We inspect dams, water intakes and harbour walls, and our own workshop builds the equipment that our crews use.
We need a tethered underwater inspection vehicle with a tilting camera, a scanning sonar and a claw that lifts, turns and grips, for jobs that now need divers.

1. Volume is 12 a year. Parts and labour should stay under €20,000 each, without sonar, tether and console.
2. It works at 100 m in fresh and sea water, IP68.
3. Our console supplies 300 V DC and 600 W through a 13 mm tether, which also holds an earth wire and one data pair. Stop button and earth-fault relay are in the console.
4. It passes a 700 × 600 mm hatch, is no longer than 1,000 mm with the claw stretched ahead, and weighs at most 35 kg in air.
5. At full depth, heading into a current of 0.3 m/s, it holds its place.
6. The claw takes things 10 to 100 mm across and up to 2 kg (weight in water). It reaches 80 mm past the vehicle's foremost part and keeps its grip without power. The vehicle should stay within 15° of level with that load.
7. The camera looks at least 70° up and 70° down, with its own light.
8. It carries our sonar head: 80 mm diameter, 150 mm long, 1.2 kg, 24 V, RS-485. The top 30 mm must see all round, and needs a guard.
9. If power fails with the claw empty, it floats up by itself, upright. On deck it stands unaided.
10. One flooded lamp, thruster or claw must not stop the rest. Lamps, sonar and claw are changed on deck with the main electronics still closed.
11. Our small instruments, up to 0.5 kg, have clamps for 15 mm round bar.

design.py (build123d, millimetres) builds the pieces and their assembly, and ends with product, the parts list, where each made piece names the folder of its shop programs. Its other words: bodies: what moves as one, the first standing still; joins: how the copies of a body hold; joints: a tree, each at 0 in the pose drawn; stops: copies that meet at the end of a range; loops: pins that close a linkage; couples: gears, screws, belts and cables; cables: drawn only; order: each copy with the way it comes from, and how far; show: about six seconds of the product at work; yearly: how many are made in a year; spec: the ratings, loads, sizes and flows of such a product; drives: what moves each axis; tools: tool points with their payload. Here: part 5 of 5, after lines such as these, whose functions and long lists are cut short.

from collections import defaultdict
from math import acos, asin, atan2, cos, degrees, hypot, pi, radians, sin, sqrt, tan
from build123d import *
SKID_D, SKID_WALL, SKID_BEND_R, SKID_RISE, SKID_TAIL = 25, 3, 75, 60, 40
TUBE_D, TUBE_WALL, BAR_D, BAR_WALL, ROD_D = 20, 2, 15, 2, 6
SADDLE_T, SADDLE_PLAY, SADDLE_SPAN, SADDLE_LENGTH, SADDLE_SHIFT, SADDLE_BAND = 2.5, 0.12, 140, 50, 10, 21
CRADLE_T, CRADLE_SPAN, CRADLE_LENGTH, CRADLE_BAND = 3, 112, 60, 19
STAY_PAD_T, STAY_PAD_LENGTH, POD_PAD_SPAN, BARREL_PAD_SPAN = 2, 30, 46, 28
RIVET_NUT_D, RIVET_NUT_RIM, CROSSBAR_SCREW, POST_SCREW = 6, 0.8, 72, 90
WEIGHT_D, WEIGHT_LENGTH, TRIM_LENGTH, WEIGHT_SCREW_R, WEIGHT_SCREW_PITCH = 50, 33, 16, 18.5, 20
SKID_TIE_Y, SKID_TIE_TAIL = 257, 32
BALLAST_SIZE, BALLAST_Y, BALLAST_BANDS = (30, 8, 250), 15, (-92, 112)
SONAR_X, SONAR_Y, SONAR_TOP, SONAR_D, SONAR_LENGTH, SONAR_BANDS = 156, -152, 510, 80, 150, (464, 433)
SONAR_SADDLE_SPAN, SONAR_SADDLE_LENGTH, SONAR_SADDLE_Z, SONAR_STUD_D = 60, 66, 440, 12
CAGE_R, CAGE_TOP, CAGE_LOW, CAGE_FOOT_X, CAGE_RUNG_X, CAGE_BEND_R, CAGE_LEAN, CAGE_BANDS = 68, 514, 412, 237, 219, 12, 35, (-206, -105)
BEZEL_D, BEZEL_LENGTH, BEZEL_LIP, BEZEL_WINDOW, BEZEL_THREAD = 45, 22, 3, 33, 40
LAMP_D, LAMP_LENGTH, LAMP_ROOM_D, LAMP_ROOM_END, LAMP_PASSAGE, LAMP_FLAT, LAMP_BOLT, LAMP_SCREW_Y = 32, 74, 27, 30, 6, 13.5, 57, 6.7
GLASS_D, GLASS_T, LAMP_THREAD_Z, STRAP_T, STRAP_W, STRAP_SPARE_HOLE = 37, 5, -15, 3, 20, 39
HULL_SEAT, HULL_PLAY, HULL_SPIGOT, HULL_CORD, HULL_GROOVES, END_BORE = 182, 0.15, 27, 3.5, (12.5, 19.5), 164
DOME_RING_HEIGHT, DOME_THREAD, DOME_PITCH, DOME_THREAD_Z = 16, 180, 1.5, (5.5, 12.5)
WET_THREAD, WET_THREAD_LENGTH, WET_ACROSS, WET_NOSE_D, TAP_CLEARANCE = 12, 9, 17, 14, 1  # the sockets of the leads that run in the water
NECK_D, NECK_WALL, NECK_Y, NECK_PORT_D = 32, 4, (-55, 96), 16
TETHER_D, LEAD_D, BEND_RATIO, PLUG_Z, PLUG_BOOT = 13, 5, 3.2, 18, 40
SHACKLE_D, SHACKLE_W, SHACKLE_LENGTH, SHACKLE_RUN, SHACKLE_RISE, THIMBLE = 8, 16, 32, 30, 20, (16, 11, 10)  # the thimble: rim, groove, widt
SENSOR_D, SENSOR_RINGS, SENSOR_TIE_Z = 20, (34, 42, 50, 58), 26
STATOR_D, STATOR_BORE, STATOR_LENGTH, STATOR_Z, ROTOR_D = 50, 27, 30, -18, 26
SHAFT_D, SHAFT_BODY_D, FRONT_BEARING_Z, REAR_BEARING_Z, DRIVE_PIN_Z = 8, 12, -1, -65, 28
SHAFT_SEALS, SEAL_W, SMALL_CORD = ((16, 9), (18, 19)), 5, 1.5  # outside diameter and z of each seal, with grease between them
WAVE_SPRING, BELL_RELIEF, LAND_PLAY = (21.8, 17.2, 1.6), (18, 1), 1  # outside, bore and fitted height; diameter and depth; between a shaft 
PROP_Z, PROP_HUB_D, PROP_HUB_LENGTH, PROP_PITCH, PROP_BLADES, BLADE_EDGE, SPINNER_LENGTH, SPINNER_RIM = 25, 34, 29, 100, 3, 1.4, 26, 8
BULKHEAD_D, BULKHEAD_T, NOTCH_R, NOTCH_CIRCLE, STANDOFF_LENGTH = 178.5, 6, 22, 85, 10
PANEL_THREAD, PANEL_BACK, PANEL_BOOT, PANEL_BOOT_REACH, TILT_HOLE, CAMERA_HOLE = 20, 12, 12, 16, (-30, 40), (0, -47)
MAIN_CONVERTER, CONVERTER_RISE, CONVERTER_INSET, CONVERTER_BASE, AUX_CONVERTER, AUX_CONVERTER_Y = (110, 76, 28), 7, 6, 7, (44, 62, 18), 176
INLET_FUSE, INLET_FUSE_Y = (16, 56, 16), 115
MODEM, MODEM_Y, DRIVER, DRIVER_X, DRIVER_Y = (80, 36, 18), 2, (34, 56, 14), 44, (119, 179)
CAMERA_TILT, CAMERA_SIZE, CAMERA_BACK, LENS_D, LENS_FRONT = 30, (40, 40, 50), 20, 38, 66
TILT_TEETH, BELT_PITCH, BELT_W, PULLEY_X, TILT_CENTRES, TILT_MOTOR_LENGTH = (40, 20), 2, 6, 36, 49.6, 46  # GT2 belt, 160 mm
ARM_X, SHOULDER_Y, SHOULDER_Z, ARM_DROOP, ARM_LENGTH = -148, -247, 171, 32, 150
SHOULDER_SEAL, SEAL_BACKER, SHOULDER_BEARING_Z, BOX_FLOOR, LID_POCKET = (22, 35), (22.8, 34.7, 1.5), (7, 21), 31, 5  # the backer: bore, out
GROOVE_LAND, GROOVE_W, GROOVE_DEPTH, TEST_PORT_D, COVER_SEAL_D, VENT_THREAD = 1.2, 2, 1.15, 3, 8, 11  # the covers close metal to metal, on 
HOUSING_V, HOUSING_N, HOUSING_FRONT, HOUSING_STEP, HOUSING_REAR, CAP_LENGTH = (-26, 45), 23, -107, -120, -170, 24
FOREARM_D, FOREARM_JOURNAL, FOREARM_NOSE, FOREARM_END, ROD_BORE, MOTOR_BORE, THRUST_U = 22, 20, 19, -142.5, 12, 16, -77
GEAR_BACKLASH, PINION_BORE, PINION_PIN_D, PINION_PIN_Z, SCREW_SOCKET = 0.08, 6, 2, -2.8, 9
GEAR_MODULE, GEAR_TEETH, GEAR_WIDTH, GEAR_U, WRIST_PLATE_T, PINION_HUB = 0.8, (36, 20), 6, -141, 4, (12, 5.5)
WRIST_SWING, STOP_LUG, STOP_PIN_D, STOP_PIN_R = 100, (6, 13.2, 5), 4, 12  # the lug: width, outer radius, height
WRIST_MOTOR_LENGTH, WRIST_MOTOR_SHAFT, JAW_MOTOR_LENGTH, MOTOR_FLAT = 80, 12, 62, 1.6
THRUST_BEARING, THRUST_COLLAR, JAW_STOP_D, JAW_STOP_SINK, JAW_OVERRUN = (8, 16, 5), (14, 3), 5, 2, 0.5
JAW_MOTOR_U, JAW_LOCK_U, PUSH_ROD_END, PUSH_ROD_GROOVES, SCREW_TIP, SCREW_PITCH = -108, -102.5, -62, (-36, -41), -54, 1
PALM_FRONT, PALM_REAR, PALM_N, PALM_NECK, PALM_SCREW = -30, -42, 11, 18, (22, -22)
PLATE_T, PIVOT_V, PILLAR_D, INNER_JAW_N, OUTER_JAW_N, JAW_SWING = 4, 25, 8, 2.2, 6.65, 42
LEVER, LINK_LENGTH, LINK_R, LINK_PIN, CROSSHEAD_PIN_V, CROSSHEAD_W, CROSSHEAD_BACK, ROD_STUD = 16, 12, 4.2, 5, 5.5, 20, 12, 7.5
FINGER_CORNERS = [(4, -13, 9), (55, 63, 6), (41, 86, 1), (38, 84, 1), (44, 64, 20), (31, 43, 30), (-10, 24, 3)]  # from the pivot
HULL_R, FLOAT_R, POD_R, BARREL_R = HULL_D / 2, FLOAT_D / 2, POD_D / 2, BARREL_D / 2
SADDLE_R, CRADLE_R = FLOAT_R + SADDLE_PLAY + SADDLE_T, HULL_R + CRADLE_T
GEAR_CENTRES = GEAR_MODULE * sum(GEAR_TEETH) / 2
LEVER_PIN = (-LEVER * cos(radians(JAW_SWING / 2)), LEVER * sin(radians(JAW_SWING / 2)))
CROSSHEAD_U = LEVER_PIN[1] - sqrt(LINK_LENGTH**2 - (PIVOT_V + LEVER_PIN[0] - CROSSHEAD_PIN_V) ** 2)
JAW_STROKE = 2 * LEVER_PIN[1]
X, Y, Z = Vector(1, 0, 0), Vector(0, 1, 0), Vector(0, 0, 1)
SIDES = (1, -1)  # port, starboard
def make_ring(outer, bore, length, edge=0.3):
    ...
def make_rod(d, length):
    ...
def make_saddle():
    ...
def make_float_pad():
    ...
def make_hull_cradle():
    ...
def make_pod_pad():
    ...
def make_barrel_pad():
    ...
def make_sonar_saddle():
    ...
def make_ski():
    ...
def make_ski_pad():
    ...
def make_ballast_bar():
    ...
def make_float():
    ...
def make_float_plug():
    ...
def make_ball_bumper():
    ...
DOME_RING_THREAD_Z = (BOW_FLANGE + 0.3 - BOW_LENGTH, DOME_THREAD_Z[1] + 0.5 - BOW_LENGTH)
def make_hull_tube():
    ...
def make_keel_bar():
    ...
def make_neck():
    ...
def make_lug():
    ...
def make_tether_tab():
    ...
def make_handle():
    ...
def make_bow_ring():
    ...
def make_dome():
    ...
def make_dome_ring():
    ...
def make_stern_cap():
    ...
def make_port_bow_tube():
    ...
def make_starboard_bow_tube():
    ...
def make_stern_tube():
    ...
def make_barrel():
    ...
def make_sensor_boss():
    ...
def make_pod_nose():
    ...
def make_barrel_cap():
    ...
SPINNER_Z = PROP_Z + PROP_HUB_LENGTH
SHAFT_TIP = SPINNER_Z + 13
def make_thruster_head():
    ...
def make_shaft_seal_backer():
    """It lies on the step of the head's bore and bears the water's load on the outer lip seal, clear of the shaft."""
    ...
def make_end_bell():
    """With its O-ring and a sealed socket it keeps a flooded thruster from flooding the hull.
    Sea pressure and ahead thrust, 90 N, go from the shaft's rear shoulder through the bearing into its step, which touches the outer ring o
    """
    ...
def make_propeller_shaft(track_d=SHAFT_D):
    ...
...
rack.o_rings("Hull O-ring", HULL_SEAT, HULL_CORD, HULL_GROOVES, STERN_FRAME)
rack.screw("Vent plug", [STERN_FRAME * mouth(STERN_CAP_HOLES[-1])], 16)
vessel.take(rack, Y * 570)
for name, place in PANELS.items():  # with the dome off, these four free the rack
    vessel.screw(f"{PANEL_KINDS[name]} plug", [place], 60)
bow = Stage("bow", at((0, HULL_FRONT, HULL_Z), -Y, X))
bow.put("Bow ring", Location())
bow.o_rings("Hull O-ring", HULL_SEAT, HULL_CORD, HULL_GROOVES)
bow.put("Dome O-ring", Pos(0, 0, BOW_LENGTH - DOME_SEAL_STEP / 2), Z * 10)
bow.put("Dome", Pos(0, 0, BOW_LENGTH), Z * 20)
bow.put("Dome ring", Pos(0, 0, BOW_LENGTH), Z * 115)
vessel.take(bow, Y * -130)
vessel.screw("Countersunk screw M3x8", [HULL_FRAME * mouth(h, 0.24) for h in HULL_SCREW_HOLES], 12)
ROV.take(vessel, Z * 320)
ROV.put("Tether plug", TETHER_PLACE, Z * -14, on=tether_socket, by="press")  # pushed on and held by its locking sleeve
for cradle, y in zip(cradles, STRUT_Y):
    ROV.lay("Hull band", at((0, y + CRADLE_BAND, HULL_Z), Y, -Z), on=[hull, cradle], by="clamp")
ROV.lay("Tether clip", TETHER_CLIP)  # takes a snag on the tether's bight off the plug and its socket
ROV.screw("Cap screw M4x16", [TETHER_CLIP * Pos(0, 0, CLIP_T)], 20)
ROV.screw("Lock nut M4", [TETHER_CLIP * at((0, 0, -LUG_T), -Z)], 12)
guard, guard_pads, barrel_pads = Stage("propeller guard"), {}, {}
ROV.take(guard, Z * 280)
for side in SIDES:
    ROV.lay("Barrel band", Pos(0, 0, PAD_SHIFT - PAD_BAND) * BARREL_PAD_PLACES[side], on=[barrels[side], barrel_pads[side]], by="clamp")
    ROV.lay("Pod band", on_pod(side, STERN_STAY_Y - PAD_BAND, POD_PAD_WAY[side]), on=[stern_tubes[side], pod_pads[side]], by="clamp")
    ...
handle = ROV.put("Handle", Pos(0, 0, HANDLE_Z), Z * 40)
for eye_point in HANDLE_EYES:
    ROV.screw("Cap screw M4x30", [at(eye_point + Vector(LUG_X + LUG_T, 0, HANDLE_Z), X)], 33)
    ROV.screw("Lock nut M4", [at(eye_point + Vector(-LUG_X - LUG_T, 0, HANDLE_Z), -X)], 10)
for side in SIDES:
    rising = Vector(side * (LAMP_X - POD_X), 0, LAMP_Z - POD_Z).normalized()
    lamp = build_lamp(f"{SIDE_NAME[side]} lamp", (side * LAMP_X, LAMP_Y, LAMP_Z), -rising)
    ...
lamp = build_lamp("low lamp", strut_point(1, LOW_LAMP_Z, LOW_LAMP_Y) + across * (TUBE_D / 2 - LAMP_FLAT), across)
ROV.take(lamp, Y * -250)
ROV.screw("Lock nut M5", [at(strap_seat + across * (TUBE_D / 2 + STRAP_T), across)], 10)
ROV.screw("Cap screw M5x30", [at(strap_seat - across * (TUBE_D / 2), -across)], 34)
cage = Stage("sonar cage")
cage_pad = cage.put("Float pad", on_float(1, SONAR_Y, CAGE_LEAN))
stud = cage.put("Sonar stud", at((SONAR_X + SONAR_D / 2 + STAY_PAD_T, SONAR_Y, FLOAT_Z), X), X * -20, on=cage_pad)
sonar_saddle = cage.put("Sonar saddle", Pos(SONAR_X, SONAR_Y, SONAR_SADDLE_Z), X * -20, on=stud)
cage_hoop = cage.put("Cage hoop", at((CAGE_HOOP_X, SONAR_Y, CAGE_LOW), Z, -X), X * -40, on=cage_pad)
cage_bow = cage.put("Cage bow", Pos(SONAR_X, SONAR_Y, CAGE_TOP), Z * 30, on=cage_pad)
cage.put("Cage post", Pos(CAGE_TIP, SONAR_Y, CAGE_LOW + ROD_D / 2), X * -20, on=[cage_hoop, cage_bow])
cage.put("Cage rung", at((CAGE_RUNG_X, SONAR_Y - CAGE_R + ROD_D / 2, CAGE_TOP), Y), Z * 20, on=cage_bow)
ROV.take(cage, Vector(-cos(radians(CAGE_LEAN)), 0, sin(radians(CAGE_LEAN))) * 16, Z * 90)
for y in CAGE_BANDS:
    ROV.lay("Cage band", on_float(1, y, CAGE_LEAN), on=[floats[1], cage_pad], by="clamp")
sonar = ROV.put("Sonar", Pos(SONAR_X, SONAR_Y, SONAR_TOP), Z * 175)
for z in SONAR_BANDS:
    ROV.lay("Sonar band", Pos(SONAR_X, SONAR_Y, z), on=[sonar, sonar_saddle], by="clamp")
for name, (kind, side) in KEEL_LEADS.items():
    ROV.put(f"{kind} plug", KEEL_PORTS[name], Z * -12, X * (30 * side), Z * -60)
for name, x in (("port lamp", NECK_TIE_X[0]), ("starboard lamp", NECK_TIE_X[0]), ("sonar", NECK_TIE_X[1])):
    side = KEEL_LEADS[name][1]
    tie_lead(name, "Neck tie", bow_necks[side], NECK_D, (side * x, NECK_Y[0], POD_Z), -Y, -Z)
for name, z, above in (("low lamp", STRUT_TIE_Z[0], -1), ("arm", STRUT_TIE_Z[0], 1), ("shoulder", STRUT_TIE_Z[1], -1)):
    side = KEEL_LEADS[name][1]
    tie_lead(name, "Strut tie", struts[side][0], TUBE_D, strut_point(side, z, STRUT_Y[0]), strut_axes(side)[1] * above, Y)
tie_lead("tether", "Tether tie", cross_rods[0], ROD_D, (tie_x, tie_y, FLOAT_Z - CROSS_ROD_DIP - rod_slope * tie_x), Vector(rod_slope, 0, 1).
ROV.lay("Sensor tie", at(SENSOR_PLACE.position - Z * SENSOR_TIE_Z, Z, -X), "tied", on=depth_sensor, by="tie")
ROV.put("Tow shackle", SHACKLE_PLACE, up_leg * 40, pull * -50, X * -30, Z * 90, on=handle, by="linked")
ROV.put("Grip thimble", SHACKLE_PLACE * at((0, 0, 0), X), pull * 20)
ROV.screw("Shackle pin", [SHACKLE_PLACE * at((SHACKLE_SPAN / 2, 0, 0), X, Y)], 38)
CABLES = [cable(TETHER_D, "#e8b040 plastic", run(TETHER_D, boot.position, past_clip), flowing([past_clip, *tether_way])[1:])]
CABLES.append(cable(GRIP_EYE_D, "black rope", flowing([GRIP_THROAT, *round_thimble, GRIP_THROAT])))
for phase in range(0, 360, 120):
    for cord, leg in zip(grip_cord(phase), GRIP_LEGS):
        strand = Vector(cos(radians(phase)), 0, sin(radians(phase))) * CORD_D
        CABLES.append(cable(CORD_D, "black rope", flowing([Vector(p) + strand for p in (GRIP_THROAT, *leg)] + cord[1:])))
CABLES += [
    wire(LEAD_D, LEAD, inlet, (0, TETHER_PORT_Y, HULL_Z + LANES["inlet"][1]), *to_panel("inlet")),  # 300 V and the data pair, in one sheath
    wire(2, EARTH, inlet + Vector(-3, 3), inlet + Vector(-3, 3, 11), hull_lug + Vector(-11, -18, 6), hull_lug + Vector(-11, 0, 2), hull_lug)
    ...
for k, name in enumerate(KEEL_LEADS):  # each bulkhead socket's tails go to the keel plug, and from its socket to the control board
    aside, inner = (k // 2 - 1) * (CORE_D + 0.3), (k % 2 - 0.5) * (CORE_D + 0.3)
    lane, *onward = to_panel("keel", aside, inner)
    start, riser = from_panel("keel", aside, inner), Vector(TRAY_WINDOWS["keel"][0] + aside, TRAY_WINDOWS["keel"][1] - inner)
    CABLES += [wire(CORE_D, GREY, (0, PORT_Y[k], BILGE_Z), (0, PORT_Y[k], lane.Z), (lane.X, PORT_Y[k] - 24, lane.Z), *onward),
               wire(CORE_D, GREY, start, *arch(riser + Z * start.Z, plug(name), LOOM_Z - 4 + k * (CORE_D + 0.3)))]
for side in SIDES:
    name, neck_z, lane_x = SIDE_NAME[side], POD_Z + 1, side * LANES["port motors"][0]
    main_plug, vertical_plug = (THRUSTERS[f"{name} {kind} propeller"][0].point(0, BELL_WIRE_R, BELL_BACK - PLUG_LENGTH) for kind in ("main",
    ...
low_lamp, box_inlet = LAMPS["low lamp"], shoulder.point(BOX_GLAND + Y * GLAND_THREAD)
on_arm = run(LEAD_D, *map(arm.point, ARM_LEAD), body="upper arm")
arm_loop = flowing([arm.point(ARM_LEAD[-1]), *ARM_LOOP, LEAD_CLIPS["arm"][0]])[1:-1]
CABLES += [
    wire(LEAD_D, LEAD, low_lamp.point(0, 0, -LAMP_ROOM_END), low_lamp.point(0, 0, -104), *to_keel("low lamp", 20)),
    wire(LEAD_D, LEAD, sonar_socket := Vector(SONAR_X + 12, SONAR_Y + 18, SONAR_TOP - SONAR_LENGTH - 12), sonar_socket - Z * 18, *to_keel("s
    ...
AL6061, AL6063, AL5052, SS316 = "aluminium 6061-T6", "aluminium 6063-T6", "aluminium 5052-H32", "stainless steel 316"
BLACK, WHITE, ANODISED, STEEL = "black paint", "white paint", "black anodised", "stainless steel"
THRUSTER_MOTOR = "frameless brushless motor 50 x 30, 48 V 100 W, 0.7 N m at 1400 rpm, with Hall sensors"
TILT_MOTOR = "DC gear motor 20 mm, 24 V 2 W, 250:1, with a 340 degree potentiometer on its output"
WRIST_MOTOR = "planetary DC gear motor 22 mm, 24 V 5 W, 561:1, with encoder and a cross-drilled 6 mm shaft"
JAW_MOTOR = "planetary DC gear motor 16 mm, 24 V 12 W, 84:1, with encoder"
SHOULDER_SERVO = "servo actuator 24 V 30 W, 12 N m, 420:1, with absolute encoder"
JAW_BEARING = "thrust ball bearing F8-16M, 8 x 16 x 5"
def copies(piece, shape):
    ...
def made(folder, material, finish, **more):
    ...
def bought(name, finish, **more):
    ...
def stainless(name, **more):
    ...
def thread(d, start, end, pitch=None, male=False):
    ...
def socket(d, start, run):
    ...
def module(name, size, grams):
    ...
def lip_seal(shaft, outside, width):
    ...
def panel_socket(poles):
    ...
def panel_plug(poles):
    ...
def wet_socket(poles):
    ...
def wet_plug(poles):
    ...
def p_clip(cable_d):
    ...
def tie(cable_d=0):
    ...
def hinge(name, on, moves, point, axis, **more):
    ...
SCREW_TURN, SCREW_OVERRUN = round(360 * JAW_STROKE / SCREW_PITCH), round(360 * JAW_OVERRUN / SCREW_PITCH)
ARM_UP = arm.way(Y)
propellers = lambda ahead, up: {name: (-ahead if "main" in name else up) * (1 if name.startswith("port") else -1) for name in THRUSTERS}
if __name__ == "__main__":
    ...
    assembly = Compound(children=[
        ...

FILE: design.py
        *copies("Saddle", make_saddle()),  # Saddle
        *copies("Float pad", make_float_pad()),  # Float pad
        *copies("Hull cradle", make_hull_cradle()),  # Hull cradle
        *copies("Pod pad", make_pod_pad()),  # Pod pad
        *copies("Barrel pad", make_barrel_pad()),  # Barrel pad
        *copies("Sonar saddle", make_sonar_saddle()),  # Sonar saddle
        *copies("Mount plate", make_mount_plate()),  # Mount plate
        *copies("Tether tab", make_tether_tab()),  # Tether tab
        *copies("Ski", make_ski()),  # Ski
        *copies("Ski pad", make_ski_pad()),  # Ski pad
        *copies("Ballast bar", make_ballast_bar()),  # Ballast bar
        *copies("Float", make_float()),  # Float
        *copies("Float plug", make_float_plug()),  # Float plug
        *copies("Ball bumper", make_ball_bumper()),  # Ball bumper
        *copies("Hull tube", make_hull_tube()),  # Hull tube
        *copies("Lug", make_lug()),  # Lug
        *copies("Port bow tube", make_port_bow_tube()),  # Port bow tube
        *copies("Starboard bow tube", make_starboard_bow_tube()),  # Starboard bow tube
        *copies("Stern tube", make_stern_tube()),  # Stern tube
        *copies("Barrel", make_barrel()),  # Barrel
        *copies("Stern cap", make_stern_cap()),  # Stern cap
        *copies("Pod nose", make_pod_nose()),  # Pod nose
        *copies("Barrel cap", make_barrel_cap()),  # Barrel cap
        *copies("Thruster head", make_thruster_head()),  # Thruster head
        *copies("Bow ring", make_bow_ring()),  # Bow ring
        *copies("Keel bar", make_keel_bar()),  # Keel bar
        *copies("Neck", make_neck()),  # Neck
        *copies("Sensor boss", make_sensor_boss()),  # Sensor boss
        *copies("Handle", make_handle()),  # Handle
        *copies("Dome", make_dome()),  # Dome
        *copies("Dome ring", make_dome_ring()),  # Dome ring
        *copies("End bell", make_end_bell()),  # End bell
        *copies("Propeller shaft", make_propeller_shaft()),  # Propeller shaft
        *copies("Right-hand propeller", make_right_hand_propeller()),  # Right-hand propeller
        *copies("Left-hand propeller", make_left_hand_propeller()),  # Left-hand propeller
        *copies("Spinner", make_spinner()),  # Spinner
        *copies("Lamp body", make_lamp_body()),  # Lamp body
        *copies("Lamp bezel", make_lamp_bezel()),  # Lamp bezel
        *copies("Lamp bracket", make_lamp_bracket()),  # Lamp bracket
        *copies("Lamp strap", make_lamp_strap()),  # Lamp strap
        *copies("Tray", make_tray()),  # Tray
        *copies("Bulkhead", make_bulkhead()),  # Bulkhead
        *copies("Camera yoke", make_camera_yoke()),  # Camera yoke
        *copies("Camera cradle", make_camera_cradle()),  # Camera cradle
        *copies("Control board", make_control_board()),  # Control board
        *copies("Power board", make_power_board()),  # Power board
        *copies("Shoulder box", make_shoulder_box()),  # Shoulder box

        *copies("Shoulder lid", make_shoulder_lid()),  # Shoulder lid
        *copies("Port cover", make_port_cover()),  # Port cover
        *copies("Arm housing", make_arm_housing()),  # Arm housing
        *copies("Arm cap", make_arm_cap()),  # Arm cap
        *copies("Forearm", make_forearm()),  # Forearm
        *copies("Palm", make_palm()),  # Palm
        *copies("Cheek", make_cheek()),  # Cheek
        *copies("Port finger", make_port_finger()),  # Port finger
        *copies("Starboard finger", make_starboard_finger()),  # Starboard finger
        *copies("Lower finger", make_lower_finger()),  # Lower finger
        *copies("Short jaw spacer", make_short_jaw_spacer()),  # Short jaw spacer
        *copies("Long jaw spacer", make_long_jaw_spacer()),  # Long jaw spacer
        *copies("Ear spacer", make_ear_spacer()),  # Ear spacer
        *copies("Wrist collar", make_wrist_collar()),  # Wrist collar
        *copies("Collar plate", make_collar_plate()),  # Collar plate
        *copies("Jaw pillar", make_jaw_pillar()),  # Jaw pillar
        *copies("Shoulder shaft", make_shoulder_shaft()),  # Shoulder shaft
        *copies("Shoulder spacer", make_shoulder_spacer()),  # Shoulder spacer
        *copies("Seal backer", make_seal_backer()),  # Seal backer
        *copies("Shaft seal backer", make_shaft_seal_backer()),  # Shaft seal backer
        *copies("Wrist spacer", make_wrist_spacer()),  # Wrist spacer
        *copies("Motor spacer", make_motor_spacer()),  # Motor spacer
        *copies("Wrist plate", make_wrist_plate()),  # Wrist plate
        *copies("Wrist gear", make_wrist_gear()),  # Wrist gear
        *copies("Wrist pinion", make_wrist_pinion()),  # Wrist pinion
        *copies("Jaw screw", make_jaw_screw()),  # Jaw screw
        *copies("Push rod", make_push_rod()),  # Push rod
        *copies("Crosshead", make_crosshead()),  # Crosshead
        *copies("Jaw link", make_jaw_link()),  # Jaw link
        *copies("Jaw washer", make_jaw_washer()),  # Jaw washer
        *copies("Finger pad", make_finger_pad()),  # Finger pad
        *copies("Cap screw M2x6", make_cap_screw(2, 6)),  # Cap screw M2x6
        *copies("Cap screw M3x8", make_cap_screw(3, 8)),  # Cap screw M3x8
        *copies("Cap screw M3x10", make_cap_screw(3, 10)),  # Cap screw M3x10
        *copies("Cap screw M3x30", make_cap_screw(3, 30)),  # Cap screw M3x30
        *copies("Cap screw M4x10", make_cap_screw(4, 10)),  # Cap screw M4x10
        *copies("Cap screw M4x12", make_cap_screw(4, 12)),  # Cap screw M4x12
        *copies("Cap screw M4x16", make_cap_screw(4, 16)),  # Cap screw M4x16
        *copies("Cap screw M4x20", make_cap_screw(4, 20)),  # Cap screw M4x20
        *copies("Cap screw M4x30", make_cap_screw(4, 30)),  # Cap screw M4x30
        *copies("Cap screw M4x35", make_cap_screw(4, 35)),  # Cap screw M4x35
        *copies("Cap screw M5x30", make_cap_screw(5, 30)),  # Cap screw M5x30
        *copies("Cap screw M5x40", make_cap_screw(5, 40)),  # Cap screw M5x40
        *copies("Cap screw M5x70", make_cap_screw(5, 70)),  # Cap screw M5x70
        *copies("Cap screw M6x12", make_cap_screw(6, 12)),  # Cap screw M6x12
        *copies("Cap screw M6x35", make_cap_screw(6, 35)),  # Cap screw M6x35
        *copies("Countersunk screw M2x8", make_countersunk_screw(2, 8)),  # Countersunk screw M2x8
        *copies("Countersunk screw M3x8", make_countersunk_screw(3, 8)),  # Countersunk screw M3x8
        *copies("Countersunk screw M3x10", make_countersunk_screw(3, 10)),  # Countersunk screw M3x10
        *copies("Countersunk screw M3x16", make_countersunk_screw(3, 16)),  # Countersunk screw M3x16
        *copies("Countersunk screw M4x10", make_countersunk_screw(4, 10)),  # Countersunk screw M4x10
        *copies("Countersunk screw M4x12", make_countersunk_screw(4, 12)),  # Countersunk screw M4x12
        *copies("Sealing screw M4x25", make_cap_screw(4, 25)),  # Sealing screw M4x25
        *copies("Set screw M3x10", make_set_screw(3, 10)),  # Set screw M3x10
        *copies("Set screw M3x3", make_set_screw(3, 3)),  # Set screw M3x3
        *copies("Set screw M3x4", make_set_screw(3, 4)),  # Set screw M3x4
        *copies("Set screw M3x5", make_set_screw(3, 5)),  # Set screw M3x5
        *copies("Hexagon bolt M5x8", make_hexagon_bolt(5, 8)),  # Hexagon bolt M5x8
        *copies("Nut M4", make_nut()),  # Nut M4
        *copies("Lock nut M4", make_lock_nut(4)),  # Lock nut M4
        *copies("Lock nut M5", make_lock_nut(5)),  # Lock nut M5
        *copies("Dome nut M5", make_dome_nut()),  # Dome nut M5
        *copies("Dowel 2x12", make_dowel(PINION_PIN_D, PINION_HUB[0])),  # Dowel 2x12
        *copies("Dowel 3x20", make_dowel(3, 20)),  # Dowel 3x20
        *copies("Dowel 4x8", make_dowel(4, 8)),  # Dowel 4x8
        *copies("Dowel 5x20", make_dowel(5, 20)),  # Dowel 5x20
        *copies("Dowel 5x26", make_dowel(5, 26)),  # Dowel 5x26
        *copies("Dowel 6x10", make_dowel(6.008, 10)),  # Dowel 6x10
        *copies("Dowel 6x28", make_dowel(6.008, 28)),  # Dowel 6x28
        *copies("Standoff M3x10", make_ring(4.2, 3, 10, 0)),  # Standoff M3x10
        *copies("Bearing 6900 inner ring", make_inner_ring("6900")),  # Bearing 6900 inner ring
        *copies("Bearing 6900 outer ring", make_outer_ring("6900")),  # Bearing 6900 outer ring
        *copies("Bearing 686 inner ring", make_inner_ring("686")),  # Bearing 686 inner ring
        *copies("Bearing 686 outer ring", make_outer_ring("686")),  # Bearing 686 outer ring
        *copies("Bearing 684 inner ring", make_inner_ring("684")),  # Bearing 684 inner ring
        *copies("Bearing 684 outer ring", make_outer_ring("684")),  # Bearing 684 outer ring
        *copies("Bearing 6804 inner ring", make_inner_ring("6804")),  # Bearing 6804 inner ring
        *copies("Bearing 6804 outer ring", make_outer_ring("6804")),  # Bearing 6804 outer ring
        *copies("Thrust bearing housing washer", make_thrust_washer(False)),  # Thrust bearing housing washer
        *copies("Thrust bearing shaft washer", make_thrust_washer(True)),  # Thrust bearing shaft washer
        *copies("Hull O-ring", make_o_ring(176, HULL_CORD)),  # Hull O-ring
        *copies("Dome O-ring", make_o_ring(160, 2.5)),  # Dome O-ring
        *copies("Pod O-ring", make_o_ring(61, 2.5)),  # Pod O-ring
        *copies("Lamp O-ring", make_o_ring(31, 2)),  # Lamp O-ring
        *copies("Rod O-ring", make_o_ring(9.5, 1.5)),  # Rod O-ring
        *copies("Bell O-ring", make_o_ring(47.5, SMALL_CORD)),  # Bell O-ring
        *copies("Lid O-ring", make_laid_o_ring(BOX_ROOM)),  # Lid O-ring
        *copies("Cap O-ring", make_laid_o_ring(ARM_ROOM)),  # Cap O-ring
        *copies("Collar O-ring", make_o_ring(29.5, SMALL_CORD)),  # Collar O-ring
        *copies("Cover O-ring", make_o_ring(8, SMALL_CORD)),  # Cover O-ring
        *copies("Inner shaft seal", make_lip_seal(SHAFT_D, SHAFT_SEALS[0][0], SEAL_W)),  # Inner shaft seal
        *copies("Outer shaft seal", make_lip_seal(SHAFT_D, SHAFT_SEALS[1][0], SEAL_W)),  # Outer shaft seal
        *copies("Shoulder seal", make_lip_seal(*SHOULDER_SEAL, SEAL_W)),  # Shoulder seal
        *copies("Wrist seal", make_lip_seal(22, 30, 7)),  # Wrist seal
        *copies("Circlip", make_circlip()),  # Circlip
        *copies("Wave spring", make_ring(*WAVE_SPRING, 0)),  # Wave spring
        *copies("Tube band", make_band([(0, 0, TUBE_D / 2)], TUBE_D / 2, 0)),  # Tube band
        *copies("Forearm band", make_band([(0, 0, FOREARM_D / 2)], FOREARM_D / 2, 0)),  # Forearm band
        *copies("Low lamp band", make_band([(0, 0, LAMP_D / 2)], LAMP_D / 2, 255)),  # Low lamp band
        *copies("Ballast band", make_band(over_flat(TUBE_D / 2, BALLAST_SIZE[1], BALLAST_SIZE[0]), TUBE_D / 2 + BALLAST_SIZE[1], 0)),  # Ballast band
        *copies("Float band", make_band(over_pad(FLOAT_R, SADDLE_R - FLOAT_R, SADDLE_SPAN), SADDLE_R, -45)),  # Float band
        *copies("Cage band", make_band(over_pad(FLOAT_R, SADDLE_R - FLOAT_R, SADDLE_SPAN), FLOAT_R, -90 - CAGE_LEAN)),  # Cage band
        *copies("Hull band", make_band(over_pad(HULL_R, CRADLE_T, CRADLE_SPAN), CRADLE_R, 0)),  # Hull band
        *copies("Pod band", make_band(over_pad(POD_R, STAY_PAD_T, POD_PAD_SPAN), POD_R, 70)),  # Pod band
        *copies("Barrel band", make_band(over_pad(BARREL_R, STAY_PAD_T, BARREL_PAD_SPAN), BARREL_R, 215)),  # Barrel band
        *copies("Lamp band", make_band(over_flat(POD_R, STRAP_T, STRAP_W), POD_R, 180)),  # Lamp band
        *copies("Sonar band", make_band(over_pad(SONAR_D / 2, STAY_PAD_T, SONAR_SADDLE_SPAN), SONAR_D / 2, 90)),  # Sonar band
        *copies("Cable tie", make_cable_tie()),  # Cable tie
        *copies("Skid tie", make_round_tie(SKID_D, tail=SKID_TIE_TAIL)),  # Skid tie
        *copies("Sensor tie", make_round_tie(SENSOR_D)),  # Sensor tie
        *copies("Neck tie", make_round_tie(NECK_D, LEAD_D)),  # Neck tie
        *copies("Strut tie", make_round_tie(TUBE_D, LEAD_D)),  # Strut tie
        *copies("Tether tie", make_round_tie(ROD_D, TETHER_D)),  # Tether tie
        *copies("Tether clip", make_p_clip(TETHER_D)),  # Tether clip
        *copies("Lead clip", make_p_clip(LEAD_D)),  # Lead clip
        *copies("Tow shackle", make_shackle()),  # Tow shackle
        *copies("Shackle pin", make_shackle_pin()),  # Shackle pin
        *copies("Grip thimble", make_thimble()),  # Grip thimble
        *copies("Pipe clamp", make_pipe_clamp()),  # Pipe clamp
        *copies("Weight", make_weight_half(WEIGHT_LENGTH, False)),  # Weight
        *copies("Weight back", make_weight_half(WEIGHT_LENGTH, True)),  # Weight back
        *copies("Trim weight", make_weight_half(TRIM_LENGTH, False)),  # Trim weight
        *copies("Trim weight back", make_weight_half(TRIM_LENGTH, True)),  # Trim weight back
        *copies("Hull anode", make_hull_anode()),  # Hull anode
        *copies("Sonar", make_sonar()),  # Sonar
        *copies("Cable gland", make_gland()),  # Cable gland
        *copies("Lamp socket", make_wet_socket()),  # Lamp socket
        *copies("Lamp plug", make_plug(WET_NOSE_D, True)),  # Lamp plug
        *copies("Tool socket", make_wet_socket()),  # Tool socket
        *copies("Tool plug", make_plug(WET_NOSE_D, True)),  # Tool plug
        *copies("Arm socket", make_wet_socket()),  # Arm socket
        *copies("Arm plug", make_plug(WET_NOSE_D, True)),  # Arm plug
        *copies("Grommet", make_grommet()),  # Grommet
        *copies("Rivet nut M4", make_rivet_nut()),  # Rivet nut M4
        *copies("Tube plug", make_tube_plug()),  # Tube plug
        *copies("Earth lug", make_ring_lug()),  # Earth lug
        *copies("Vent plug", make_vent_plug()),  # Vent plug
        *copies("Tether socket", make_tether_socket()),  # Tether socket
        *copies("Tether plug", make_tether_plug()),  # Tether plug
        *copies("Thruster socket", make_socket(10, 8, THRUSTER_SOCKET_BACK, 14, 10)),  # Thruster socket
        *copies("Thruster plug", make_plug(10, False)),  # Thruster plug
        *copies("Motor socket", make_socket(PANEL_THREAD, BULKHEAD_T, PANEL_BACK, 23, PANEL_NOSE_D)),  # Motor socket
        *copies("Motor plug", make_plug(PANEL_NOSE_D, True)),  # Motor plug
        *copies("Keel socket", make_socket(PANEL_THREAD, BULKHEAD_T, PANEL_BACK, 23, PANEL_NOSE_D)),  # Keel socket
        *copies("Keel plug", make_plug(PANEL_NOSE_D, True)),  # Keel plug
        *copies("Inlet socket", make_socket(PANEL_THREAD, BULKHEAD_T, PANEL_BACK, 23, PANEL_NOSE_D)),  # Inlet socket
        *copies("Inlet plug", make_plug(PANEL_NOSE_D, True)),  # Inlet plug
        *copies("Depth sensor", make_depth_sensor()),  # Depth sensor
        *copies("Thruster stator", make_stator()),  # Thruster stator
        *copies("Thruster rotor", make_ring(ROTOR_D, SHAFT_BODY_D + 0.06, STATOR_LENGTH + 2)),  # Thruster rotor
        *copies("LED module", make_led_module()),  # LED module
        *copies("Lamp glass", make_rod(GLASS_D, GLASS_T)),  # Lamp glass
        *copies("Main converter", make_main_converter()),  # Main converter
        *copies("Auxiliary converter", make_module(AUX_CONVERTER)),  # Auxiliary converter
        *copies("Inlet fuse", make_module(INLET_FUSE)),  # Inlet fuse
        *copies("Tether modem", make_module(MODEM)),  # Tether modem
        *copies("Thruster driver", make_module(DRIVER)),  # Thruster driver
        *copies("Camera", make_camera()),  # Camera
        *copies("Tilt gearmotor", make_gearmotor(20, TILT_MOTOR_LENGTH, 7, TILT_SCREW_R)),  # Tilt gearmotor
        *copies("Tilt gearmotor shaft", make_motor_shaft(21)),  # Tilt gearmotor shaft
        *copies("Wrist gearmotor", make_gearmotor(22, WRIST_MOTOR_LENGTH, WRIST_PILOT - 0.04, WRIST_SCREW_R, PINION_BORE)),  # Wrist gearmotor
        *copies("Wrist gearmotor shaft", make_wrist_motor_shaft()),  # Wrist gearmotor shaft
        *copies("Jaw gearmotor", make_gearmotor(MOTOR_BORE - 0.04, JAW_MOTOR_LENGTH, 8)),  # Jaw gearmotor
        *copies("Jaw gearmotor shaft", make_motor_shaft(10)),  # Jaw gearmotor shaft
        *copies("Shoulder servo", make_servo()),  # Shoulder servo
        *copies("Shoulder servo output", make_servo_output()),  # Shoulder servo output
        *copies("Servo plug", make_servo_plug()),  # Servo plug
        *copies("Camera pulley", make_pulley(TILT_TEETH[0], 6)),  # Camera pulley
        *copies("Motor pulley", make_pulley(TILT_TEETH[1], 4)),  # Motor pulley
        *copies("Tilt belt", make_tilt_belt()),  # Tilt belt
    ])

product = {
    "name": "Tethered underwater inspection ROV with manipulator claw",
    "yearly": 12,
    "pieces": {
        "Skid": made("skid", AL6063, BLACK),
        "Post": made("post", AL6063, BLACK),
        "Upright": made("upright", AL6063, BLACK),
        "Rail": made("rail", AL6063, BLACK),
        "Stern bar": made("stern_bar", AL6063, BLACK),
        "Crossbar": made("crossbar", AL6063, BLACK),
        "Strut": made("strut", AL6063, BLACK),
        "Brace": made("brace", AL6063, BLACK),
        "Stub": made("stub", AL6063, BLACK),
        "Hoop": made("hoop", AL6063, BLACK),
        "Cross rod": made("cross_rod", AL6063, BLACK),
        "Pod stay": made("pod_stay", AL6063, BLACK),
        "Barrel stay": made("barrel_stay", AL6063, BLACK),
        "Cage bow": made("cage_bow", AL6063, BLACK),
        "Cage hoop": made("cage_hoop", AL6063, BLACK),
        "Cage post": made("cage_post", AL6063, BLACK),
        "Cage rung": made("cage_rung", AL6063, BLACK),
        "Sonar stud": made("sonar_stud", AL6063, BLACK),
        "Keel hoop": made("keel_hoop", AL6063, "aluminium"),
        "Keel rod": made("keel_rod", AL6063, "aluminium"),
        "Saddle": made("saddle", AL5052, BLACK),
        "Float pad": made("float_pad", AL5052, BLACK),
        "Hull cradle": made("hull_cradle", AL5052, BLACK),
        "Pod pad": made("pod_pad", AL5052, BLACK),
        "Barrel pad": made("barrel_pad", AL5052, BLACK),
        "Sonar saddle": made("sonar_saddle", AL5052, BLACK),
        "Mount plate": made("mount_plate", AL5052, BLACK),
        "Tether tab": made("tether_tab", AL5052, BLACK),
        "Ski": made("ski", "PP", "black plastic"),
        "Ski pad": made("ski_pad", AL6061, ANODISED),
        "Ballast bar": made("ballast_bar", SS316, STEEL),
        "Float": made("float", "PVC", "white plastic"),
        "Float plug": made("float_plug", "PVC", "white plastic"),
        "Ball bumper": made("ball_bumper", "HDPE", "black plastic"),
        "Hull tube": made("hull_tube", AL6061, WHITE),
        "Lug": made("lug", AL6061, WHITE),
        "Port bow tube": made("port_bow_tube", AL6061, WHITE),
        "Starboard bow tube": made("starboard_bow_tube", AL6061, WHITE),
        "Stern tube": made("stern_tube", AL6061, WHITE),
        "Barrel": made("barrel", AL6061, WHITE),
        "Stern cap": made("stern_cap", AL6061, WHITE),
        "Pod nose": made("pod_nose", AL6061, WHITE),
        "Barrel cap": made("barrel_cap", AL6061, WHITE),
        "Thruster head": made("thruster_head", AL6061, WHITE),
        "Bow ring": made("bow_ring", AL6061, WHITE, inside=BLACK, threads=[thread(DOME_THREAD, *DOME_THREAD_Z, DOME_PITCH, True)]),
        "Keel bar": made("keel_bar", AL6061, WHITE),
        "Neck": made("neck", AL6061, WHITE),
        "Sensor boss": made("sensor_boss", AL6061, WHITE),
        "Handle": made("handle", "stainless steel 2205", STEEL),
        "Dome": made("dome", "acrylic", "clear"),
        "Dome ring": made("dome_ring", "acetal (POM)", "white plastic", threads=[thread(DOME_THREAD, *DOME_RING_THREAD_Z, DOME_PITCH)]),
        "End bell": made("end_bell", AL6061, "aluminium"),
        "Propeller shaft": made("propeller_shaft", SS316, STEEL, threads=[thread(6, SHAFT_TIP, SPINNER_Z - 1.5, male=True)]),
        "Right-hand propeller": made("right_hand_propeller", "PA12", "white plastic"),
        "Left-hand propeller": made("left_hand_propeller", "PA12", "white plastic"),
        "Spinner": made("spinner", "acetal (POM)", "white plastic", threads=[thread(6, 0, 15)]),
        "Lamp body": made("lamp_body", AL6061, "aluminium", threads=[thread(BEZEL_THREAD, LAMP_THREAD_Z, -BEZEL_LENGTH - 1, 1, True)]),
        "Lamp bezel": made("lamp_bezel", AL6061, "#d9d6cc anodised", threads=[thread(BEZEL_THREAD, -BEZEL_LENGTH, LAMP_THREAD_Z + 1, 1)]),
        "Lamp bracket": made("lamp_bracket", SS316, STEEL),
        "Lamp strap": made("lamp_strap", SS316, STEEL),
        "Tray": made("tray", AL5052, "aluminium"),
        "Bulkhead": made("bulkhead", "acetal (POM)", "black plastic"),
        "Camera yoke": made("camera_yoke", AL5052, ANODISED),
        "Camera cradle": made("camera_cradle", AL5052, ANODISED),
        "Control board": made("control_board", "FR4", "green"),
        "Power board": made("power_board", "FR4", "green"),
        "Shoulder box": made("shoulder_box", AL6061, ANODISED),
        "Shoulder lid": made("shoulder_lid", AL6061, ANODISED),
        "Port cover": made("port_cover", AL6061, ANODISED),
        "Arm housing": made("arm_housing", AL6061, ANODISED),
        "Arm cap": made("arm_cap", AL6061, ANODISED),
        "Forearm": made("forearm", SS316, BLACK),
        "Palm": made("palm", AL6061, ANODISED),
        "Cheek": made("cheek", AL6061, "#3a3a40 anodised"),
        "Port finger": made("port_finger", AL6061, "#3a3a40 anodised"),
        "Starboard finger": made("starboard_finger", AL6061, "#3a3a40 anodised"),
        "Lower finger": made("lower_finger", AL6061, "#3a3a40 anodised"),
        "Short jaw spacer": made("short_jaw_spacer", AL6061, ANODISED),
        "Long jaw spacer": made("long_jaw_spacer", AL6061, ANODISED),
        "Ear spacer": made("ear_spacer", SS316, STEEL),
        "Wrist collar": made("wrist_collar", SS316, STEEL),
        "Collar plate": made("collar_plate", AL6061, ANODISED),
        "Jaw pillar": made("jaw_pillar", SS316, STEEL),
        "Shoulder shaft": made("shoulder_shaft", SS316, STEEL),
        "Shoulder spacer": made("shoulder_spacer", AL6061, "aluminium"),
        "Seal backer": made("seal_backer", SS316, STEEL),
        "Wrist spacer": made("wrist_spacer", AL6061, "aluminium"),
        "Motor spacer": made("motor_spacer", AL6061, "aluminium"),
        "Wrist plate": made("wrist_plate", AL6061, "aluminium"),
        "Wrist gear": made("wrist_gear", "phosphor bronze", "bronze"),
        "Wrist pinion": made("wrist_pinion", SS316, STEEL),
        "Jaw screw": made("jaw_screw", SS316, STEEL, threads=[thread(6, SCREW_TIP, THRUST_U + 1.5, male=True)]),
        "Push rod": made("push_rod", "phosphor bronze", "bronze", threads=[thread(6, PUSH_ROD_END, PUSH_ROD_END + PUSH_ROD_THREAD), thread(6, PUSH_ROD_FRONT + ROD_STUD, PUSH_ROD_FRONT + 1.5, male=True)]),
        "Crosshead": made("crosshead", SS316, STEEL, threads=[thread(6, -CROSSHEAD_BACK, -CROSSHEAD_SLOT[1])]),
        "Jaw link": made("jaw_link", "phosphor bronze", "bronze"),
        "Jaw washer": made("jaw_washer", "acetal (POM)", "black plastic"),
        "Finger pad": bought("nitrile rubber strip 4 x 2, cut to 65 mm", "black rubber", material="rubber NBR"),
        "Shaft seal backer": made("shaft_seal_backer", SS316, STEEL),
        "Cap screw M2x6": stainless("ISO4762 M2x6"),
        "Cap screw M3x8": stainless("ISO4762 M3x8"),
        "Cap screw M3x10": stainless("ISO4762 M3x10"),
        "Cap screw M3x30": stainless("ISO4762 M3x30"),
        "Cap screw M4x10": stainless("ISO4762 M4x10"),
        "Cap screw M4x12": stainless("ISO4762 M4x12"),
        "Cap screw M4x16": stainless("ISO4762 M4x16"),
        "Cap screw M4x20": stainless("ISO4762 M4x20"),
        "Cap screw M4x30": stainless("ISO4762 M4x30"),
        "Cap screw M4x35": stainless("ISO4762 M4x35"),
        "Cap screw M5x30": stainless("ISO4762 M5x30"),
        "Cap screw M5x40": stainless("ISO4762 M5x40"),
        "Cap screw M5x70": stainless("ISO4762 M5x70"),
        "Cap screw M6x12": stainless("ISO4762 M6x12"),
        "Cap screw M6x35": stainless("ISO4762 M6x35"),
        "Countersunk screw M2x8": stainless("ISO10642 M2x8"),
        "Countersunk screw M3x8": stainless("ISO10642 M3x8"),
        "Countersunk screw M3x10": stainless("ISO10642 M3x10"),
        "Countersunk screw M3x16": stainless("ISO10642 M3x16"),
        "Countersunk screw M4x10": stainless("ISO10642 M4x10"),
        "Countersunk screw M4x12": stainless("ISO10642 M4x12"),
        "Sealing screw M4x25": stainless("self-sealing cap screw M4 x 25, with an O-ring under its head", threads=[thread(4, 0, -25, male=True)]),
        "Set screw M3x10": stainless("nylon-tipped set screw M3 x 10", threads=[thread(3, 0, -10, male=True)]),
        "Set screw M3x3": stainless("ISO4026 M3x3"),
        "Set screw M3x4": stainless("ISO4026 M3x4"),
        "Set screw M3x5": stainless("ISO4026 M3x5"),
        "Hexagon bolt M5x8": stainless("ISO4017 M5x8"),
        "Nut M4": stainless("ISO4032 M4"),
        "Lock nut M4": stainless("ISO10511 M4"),
        "Lock nut M5": stainless("ISO7040 M5"),
        "Dome nut M5": stainless("DIN1587 M5"),
        "Dowel 2x12": stainless("ISO2338 2x12"),
        "Dowel 3x20": stainless("ISO2338 3x20"),
        "Dowel 4x8": stainless("ISO2338 4x8"),
        "Dowel 5x20": stainless("ISO2338 5x20"),
        "Dowel 5x26": stainless("ISO2338 5x26"),
        "Dowel 6x10": stainless("ISO2338 6x10"),
        "Dowel 6x28": stainless("ISO2338 6x28"),
        "Standoff M3x10": {"bought": "STANDOFF M3x10"},
        "Bearing 6900 inner ring": {"bought": "BEARING 6900"},
        "Bearing 6900 outer ring": {"bought": "BEARING 6900"},
        "Bearing 686 inner ring": {"bought": "BEARING 686"},
        "Bearing 686 outer ring": {"bought": "BEARING 686"},
        "Bearing 684 inner ring": {"bought": "BEARING 684"},
        "Bearing 684 outer ring": {"bought": "BEARING 684"},
        "Bearing 6804 inner ring": {"bought": "BEARING 6804"},
        "Bearing 6804 outer ring": {"bought": "BEARING 6804"},
        "Thrust bearing housing washer": bought(JAW_BEARING, STEEL, grams=2.5),
        "Thrust bearing shaft washer": bought(JAW_BEARING, STEEL, grams=1.5),
        "Hull O-ring": {"bought": "ORING 176x3.5", "material": "rubber NBR"},
        "Dome O-ring": {"bought": "ORING 160x2.5", "material": "rubber NBR"},
        "Pod O-ring": {"bought": "ORING 61x2.5", "material": "rubber NBR"},
        "Lamp O-ring": {"bought": "ORING 31x2", "material": "rubber NBR"},
        "Rod O-ring": {"bought": "ORING 9.5x1.5", "material": "rubber NBR"},
        "Bell O-ring": {"bought": "ORING 47.5x1.5", "material": "rubber NBR"},
        "Lid O-ring": bought("O-ring 62 x 1.5 NBR, laid in an oblong groove", "black rubber", material="rubber NBR"),
        "Cap O-ring": bought("O-ring 53 x 1.5 NBR, laid in an oblong groove", "black rubber", material="rubber NBR"),
        "Collar O-ring": {"bought": "ORING 29.5x1.5", "material": "rubber NBR"},
        "Cover O-ring": {"bought": "ORING 8x1.5", "material": "rubber NBR"},
        "Inner shaft seal": lip_seal(SHAFT_D, SHAFT_SEALS[0][0], SEAL_W),
        "Outer shaft seal": lip_seal(SHAFT_D, SHAFT_SEALS[1][0], SEAL_W),
        "Shoulder seal": lip_seal(*SHOULDER_SEAL, SEAL_W),
        "Wrist seal": lip_seal(FOREARM_D, 30, 7),
        "Circlip": stainless("circlip DIN 471 20 x 1.2", flexible=True),
        "Wave spring": bought("wave spring washer for a 22 mm bearing, free height 2.8, 53 N at 1.6", STEEL, grams=0.4),
        "Tube band": stainless("worm-drive hose clamp 16-27 mm", flexible=True),
        "Forearm band": stainless("worm-drive hose clamp 16-27 mm", flexible=True),
        "Low lamp band": stainless("worm-drive hose clamp 25-40 mm", flexible=True),
        "Ballast band": stainless("worm-drive hose clamp 25-40 mm", flexible=True),
        "Float band": stainless("worm-drive hose clamp 60-80 mm", flexible=True),
        "Cage band": stainless("worm-drive hose clamp 60-80 mm", flexible=True),
        "Hull band": stainless("worm-drive hose clamp 180-200 mm", flexible=True),
        "Pod band": stainless("worm-drive hose clamp 60-80 mm", flexible=True),
        "Barrel band": stainless("worm-drive hose clamp 70-90 mm", flexible=True),
        "Lamp band": stainless("worm-drive hose clamp 60-80 mm", flexible=True),
        "Sonar band": stainless("worm-drive hose clamp 70-90 mm", flexible=True),
        "Cable tie": tie(),
        "Skid tie": tie(),
        "Sensor tie": tie(),
        "Neck tie": tie(LEAD_D),
        "Strut tie": tie(LEAD_D),
        "Tether tie": tie(TETHER_D),
        "Tether clip": p_clip(TETHER_D),
        "Lead clip": p_clip(LEAD_D),
        "Tow shackle": stainless("D-shackle 8 mm, working load 3 kN", threads=[socket(SHACKLE_D, (SHACKLE_EYE_T - SHACKLE_SPAN / 2, 0, 0), X * -SHACKLE_EYE_T)]),
        "Shackle pin": stainless("screw pin M8 of the D-shackle", threads=[thread(SHACKLE_D, SHACKLE_EYE_T - SHACKLE_SPAN + 1, -SHACKLE_SPAN, male=True)]),
        "Grip thimble": stainless("round thimble for 5 mm rope, spliced into the eye of the cable grip"),
        "Pipe clamp": bought("DIN 3015 pipe clamp half, group 3, 25 mm", "#17604a plastic", material="PP"),
        "Weight": bought("zinc collar anode 25 x 50 x 33, screw half", "zinc", material="zinc"),
        "Weight back": bought("zinc collar anode 25 x 50 x 33, tapped half", "zinc", material="zinc", threads=[socket(4, (0.4, y, z), X * 14) for y, z in weight_spots(WEIGHT_LENGTH)]),
        "Trim weight": bought("zinc collar anode 25 x 50 x 16, screw half", "zinc", material="zinc"),
        "Trim weight back": bought("zinc collar anode 25 x 50 x 16, tapped half", "zinc", material="zinc", threads=[socket(4, (0.4, y, z), X * 14) for y, z in weight_spots(TRIM_LENGTH)]),
        "Hull anode": bought("zinc button anode 30 x 12", "zinc", material="zinc"),
        "Sonar": bought("scanning sonar head 675 kHz, 24 V 3 W, RS-485, sealed", "#b8202e paint", grams=1200),
        "Cable gland": stainless("underwater cable gland M10 x 1 x 6 with O-ring, for 5 mm cable", threads=[thread(10, 0, -GLAND_THREAD, 1, True)]),
        "Lamp socket": wet_socket(2),
        "Lamp plug": wet_plug(2),
        "Tool socket": wet_socket(4),
        "Tool plug": wet_plug(4),
        "Arm socket": wet_socket(10),
        "Arm plug": wet_plug(10),
        "Grommet": bought("sleeve grommet for a 16 mm hole", "black rubber", material="rubber NBR"),
        "Rivet nut M4": stainless("blind rivet nut M4", threads=[thread(4, RIVET_NUT_RIM, -8)]),
        "Tube plug": bought("ribbed end plug for 15 x 2 tube", "black plastic", material="PE"),
        "Earth lug": bought("serrated ring lug M4, for the earth wire", "brass"),
        "Vent plug": stainless("vent plug M10 x 1 with O-ring", threads=[thread(10, 0, -VENT_THREAD, 1, True)]),
        "Tether socket": bought("wet-mate bulkhead power socket M16 x 1.5 with O-ring, PEEK, 6 poles, 600 V 10 A", "black plastic", grams=50, threads=[thread(16, 0, -9, 1.5, True)]),
        "Tether plug": bought("wet-mate elbow plug, 6 poles, 600 V 10 A", "black rubber", material="rubber CR", grams=35),
        "Thruster socket": bought("sealed bulkhead socket M10 x 1 with O-ring, 8 poles, 5 A, 20 bar, with leads to the stator", STEEL, grams=12,
                                  threads=[thread(10, 0, -8, 1, True), thread(10, SOCKET_NOSE, SOCKET_FLANGE + 0.5, 1, True)]),
        "Thruster plug": bought("keyed cable plug M10 x 1, 8 poles, 5 A", "black plastic", grams=8, threads=[thread(10, SOCKET_FLANGE + 0.5, SOCKET_NOSE, 1)]),
        "Motor socket": panel_socket("19 poles, 5 A"),
        "Motor plug": panel_plug("19 poles, 5 A"),
        "Keel socket": panel_socket("24 poles, 3 A"),
        "Keel plug": panel_plug("24 poles, 3 A"),
        "Inlet socket": panel_socket("5 poles, 600 V 10 A, touch-proof, earth first"),
        "Inlet plug": panel_plug("5 poles, 600 V 10 A, touch-proof, earth first"),
        "Depth sensor": bought("pressure transducer 0-16 bar, 24 V, M10 x 1, sealed", STEEL, grams=95, threads=[thread(10, 0, -7, 1, True)]),
        "Thruster stator": bought(THRUSTER_MOTOR, "copper", grams=290),
        "Thruster rotor": bought(THRUSTER_MOTOR, STEEL, grams=100),
        "LED module": bought("LED module with reflector and driver, 24 V 8 W", "chrome", grams=14),
        "Lamp glass": bought("toughened glass disc 37 x 5", "clear", material="glass"),
        "Main converter": bought("DC-DC converter 300 V to 48 V, 700 W, isolated, cooled through its base plate", "aluminium", grams=560),
        "Auxiliary converter": module("DC-DC converter 48 V to 24 V, 150 W", AUX_CONVERTER, 130),
        "Inlet fuse": bought("covered fuse holder with a 6.3 x 32 fuse, 4 A 500 V DC", "black plastic", grams=18, threads=[socket(3, (x, y, 0), Z * 7) for x, y in module_spots(INLET_FUSE)]),
        "Tether modem": module("tether modem for video and data, 24 V 3 W", MODEM, 70),
        "Thruster driver": module("brushless motor driver 48 V 10 A, RS-485", DRIVER, 55),
        "Camera": bought("colour zoom camera block, 12 V 3 W, with serial control", "#2b2b30 plastic", grams=170, threads=[socket(3, (x * CAMERA_SCREW_X, 0, -CAMERA_SIZE[1] / 2), Z * 7) for x in SIDES]),
        "Tilt gearmotor": bought(TILT_MOTOR, "black paint", grams=48, threads=[socket(2, (0, y * TILT_SCREW_R, 0), Z * -5) for y in SIDES]),
        "Tilt gearmotor shaft": bought(TILT_MOTOR, STEEL, grams=3),
        "Wrist gearmotor": bought(WRIST_MOTOR, STEEL, grams=145, threads=[socket(2, (0, y * WRIST_SCREW_R, 0), Z * -5) for y in SIDES]),
        "Wrist gearmotor shaft": bought(WRIST_MOTOR, STEEL, grams=2),
        "Jaw gearmotor": bought(JAW_MOTOR, STEEL, grams=62),
        "Jaw gearmotor shaft": bought(JAW_MOTOR, STEEL, grams=2),

        "Shoulder servo": bought(SHOULDER_SERVO, "black paint", grams=185),
        "Shoulder servo output": bought(SHOULDER_SERVO, STEEL, grams=18),
        "Servo plug": bought("keyed crimp plug, 4 poles, 3 A, with a friction lock", "white plastic", grams=1),
        "Camera pulley": bought("GT2 pulley 40 teeth, 6 mm bore", "aluminium", material=AL6061, threads=[socket(3, (0, 7, 12), Y * -4)]),
        "Motor pulley": bought("GT2 pulley 20 teeth, 4 mm bore", "aluminium", material=AL6061, threads=[socket(3, (0, 6, 12), Y * -4)]),
        "Tilt belt": bought("GT2 toothed belt 160 x 6, 2 mm pitch", "black rubber", material="rubber"),
    },
    "bodies": dict(BODIES),
    "joins": JOINS,
    "joints": [
        *[hinge(name, "frame", name, unit.point(0, 0, PROP_Z), unit.way(Z)) for name, (unit, _, _) in THRUSTERS.items()],
        hinge("camera tilt", "frame", "camera", DOME_CENTRE, -X, range=[CAMERA_TILT - 80, CAMERA_TILT + 80]),
        hinge("tilt motor", "frame", "tilt pulley", DOME_CENTRE + Y * TILT_CENTRES, -X),
        hinge("shoulder", "frame", "upper arm", SHOULDER, -X, range=[ARM_DROOP - 35, ARM_DROOP + 30]),
        hinge("wrist", "upper arm", "forearm", arm.point(0, 0, HOUSING_FRONT), FORWARD, range=[-WRIST_SWING, WRIST_SWING]),
        hinge("wrist motor", "upper arm", "wrist pinion", arm.point(GEAR_CENTRES, 0, GEAR_U), FORWARD),
        hinge("grip", "forearm", "jaw screw", arm.point(0, 0, THRUST_U), FORWARD, range=[-SCREW_OVERRUN, SCREW_TURN]),
        {"name": "push rod", "type": "slide", "on": "forearm", "moves": "push rod", "at": xyz(arm.point(0, 0, PALM_FRONT)), "axis": xyz(-FORWARD), "range": [-JAW_OVERRUN, round(JAW_STROKE, 2)]},
        *[hinge(f"{SIDE_NAME[side]} link", "push rod", f"{SIDE_NAME[side]} link", arm.point(side * CROSSHEAD_PIN_V, 0, CROSSHEAD_U), ARM_UP) for side in SIDES],
        *[hinge(f"{SIDE_NAME[side]} jaw", "forearm", f"{SIDE_NAME[side]} jaw", arm.point(side * PIVOT_V, 0, 0), ARM_UP * -side) for side in SIDES],
    ],
    "stops": [*[{"joint": "wrist", "at": -side * WRIST_SWING, "between": [wrist_gear, pin]} for side, pin in zip(SIDES, stop_pins)],
              {"joint": "push rod", "at": -JAW_OVERRUN, "between": [crosshead, jaw_stop]}],
    "loops": [{"between": [f"{SIDE_NAME[side]} link", f"{SIDE_NAME[side]} jaw"], "at": xyz(arm.point(side * (PIVOT_V + LEVER_PIN[0]), 0, LEVER_PIN[1])), "axis": xyz(ARM_UP)} for side in SIDES],
    "couples": [
        {"follows": "tilt motor", "drive": "camera tilt", "between": pulleys[::-1], "belt": belt},
        {"follows": "wrist motor", "drive": "wrist", "ratio": -GEAR_TEETH[0] / GEAR_TEETH[1], "between": [pinion, wrist_gear]},
        {"follows": "push rod", "drive": "grip", "ratio": SCREW_PITCH / 360, "between": [push_rod, jaw_screw]},
    ],
    "drives": [
        *[{"joint": name, "by": [stator, rotor], "rated": 0.7, "peak": 1.4, "speed": 8400} for name, (_, stator, rotor) in THRUSTERS.items()],  # about 40 N each at the bollard
        {"joint": "camera tilt", "by": tilt_motor, "rated": 0.4, "peak": 0.8, "speed": 40},
        {"joint": "shoulder", "by": servo, "rated": 6, "peak": 12, "speed": 30},
        {"joint": "wrist", "by": wrist_motor, "rated": 1.8, "peak": 3, "speed": 45},
        {"joint": "grip", "by": jaw_motor, "rated": 0.35, "peak": 0.5, "speed": 900},  # about 45 N at the tips; the screw locks itself
    ],
    # No thruster trims pitch: it flies within 10 degrees of level with 0.5 kg in the claw, and hangs about 30 degrees bow-down with the full load, which is hauled in by the tether.
    "tools": [{"on": fingers[1], "at": xyz(arm.point(PIVOT_V + FINGER_CORNERS[4][0], INNER_JAW_N, FINGER_CORNERS[4][1])), "payload_kg": 2}],  # wet weight, taken on one open finger's tip
    # It stands on its skis without power. In sea water it is about 0.4 kg light and its floats keep it upright; the collars slide along the skids to trim it.
    #   The tether's earth wire ends on a stud in the hull itself, and goes on from there to the tray. All leads of the hull reach the rack by four plugs on the bulkhead.
    #   48 V 14 A: main converter -> power board, with a 5 A fuse for each of four thruster drivers and for the auxiliary converter.
    #   24 V 6 A: auxiliary converter -> control board (5 A fuse), which makes 12 V 1 A for the camera and, behind a hold-up capacitor, 3.3 V for its own logic.
    #   Each lead that runs in the water has a fuse and a potted bulkhead socket of its own, so that a flooded lamp, sonar or arm leaves thrusters and video alive.
    #   The arm's two bridges lie behind a 1.5 A fuse. Its encoders have 5 V 0.1 A of their own behind a diode, and each of their lines a divider and a clamp that bear 24 V for good.
    # Thrusters: each stator's three phases and Hall wires run by a sealed socket and a neck to its own driver; the drivers hang on one RS-485 pair, by which the control board holds them to 430 W together.
    # Tilt, wrist and jaw motors: a bridge each on the control board, limited to 0.11, 0.3 and 0.49 A, which are their peak torques; wrist and jaw share the arm lead.
    #   Their encoders go to its timers, and both axes find their zero at a stop; the tilt's potentiometer is absolute. The gearing holds each unloaded axis while the power is off.
    # Shoulder servo and sonar: 24 V and RS-485, a lead each. Three lamps: 24 V, one dimming switch. Depth sensor: 4-20 mA loop. Camera: 12 V, and a serial line for zoom and focus.
    # The control board's compass gives the heading, and its attitude sensor roll and pitch.
    # Camera video and the control board's serial line go to the modem, and from there up the tether's twisted pair.
    "cables": CABLES,
    "order": ROV.steps,
    "show": [
        {"move": {**propellers(720, -360), "camera tilt": 45, "shoulder": 40}, "seconds": 1.5},
        {"light": True, "move": {**propellers(1080, -720), "camera tilt": -20, "wrist": 90}, "seconds": 1.2},
        {"move": {**propellers(1440, -1080), "shoulder": 10, "wrist": 0}, "seconds": 1.1},
        {"move": {**propellers(1620, -1260), "grip": SCREW_TURN}, "seconds": 1.2},
        {"move": {**propellers(900, -180), "shoulder": 58, "wrist": -45, "camera tilt": 10}, "seconds": 1.3},
    ],
    "spec": {"grams": 30000, "depth_m": 100, "volts": 300, "watts": 600, "ip": 68},
}
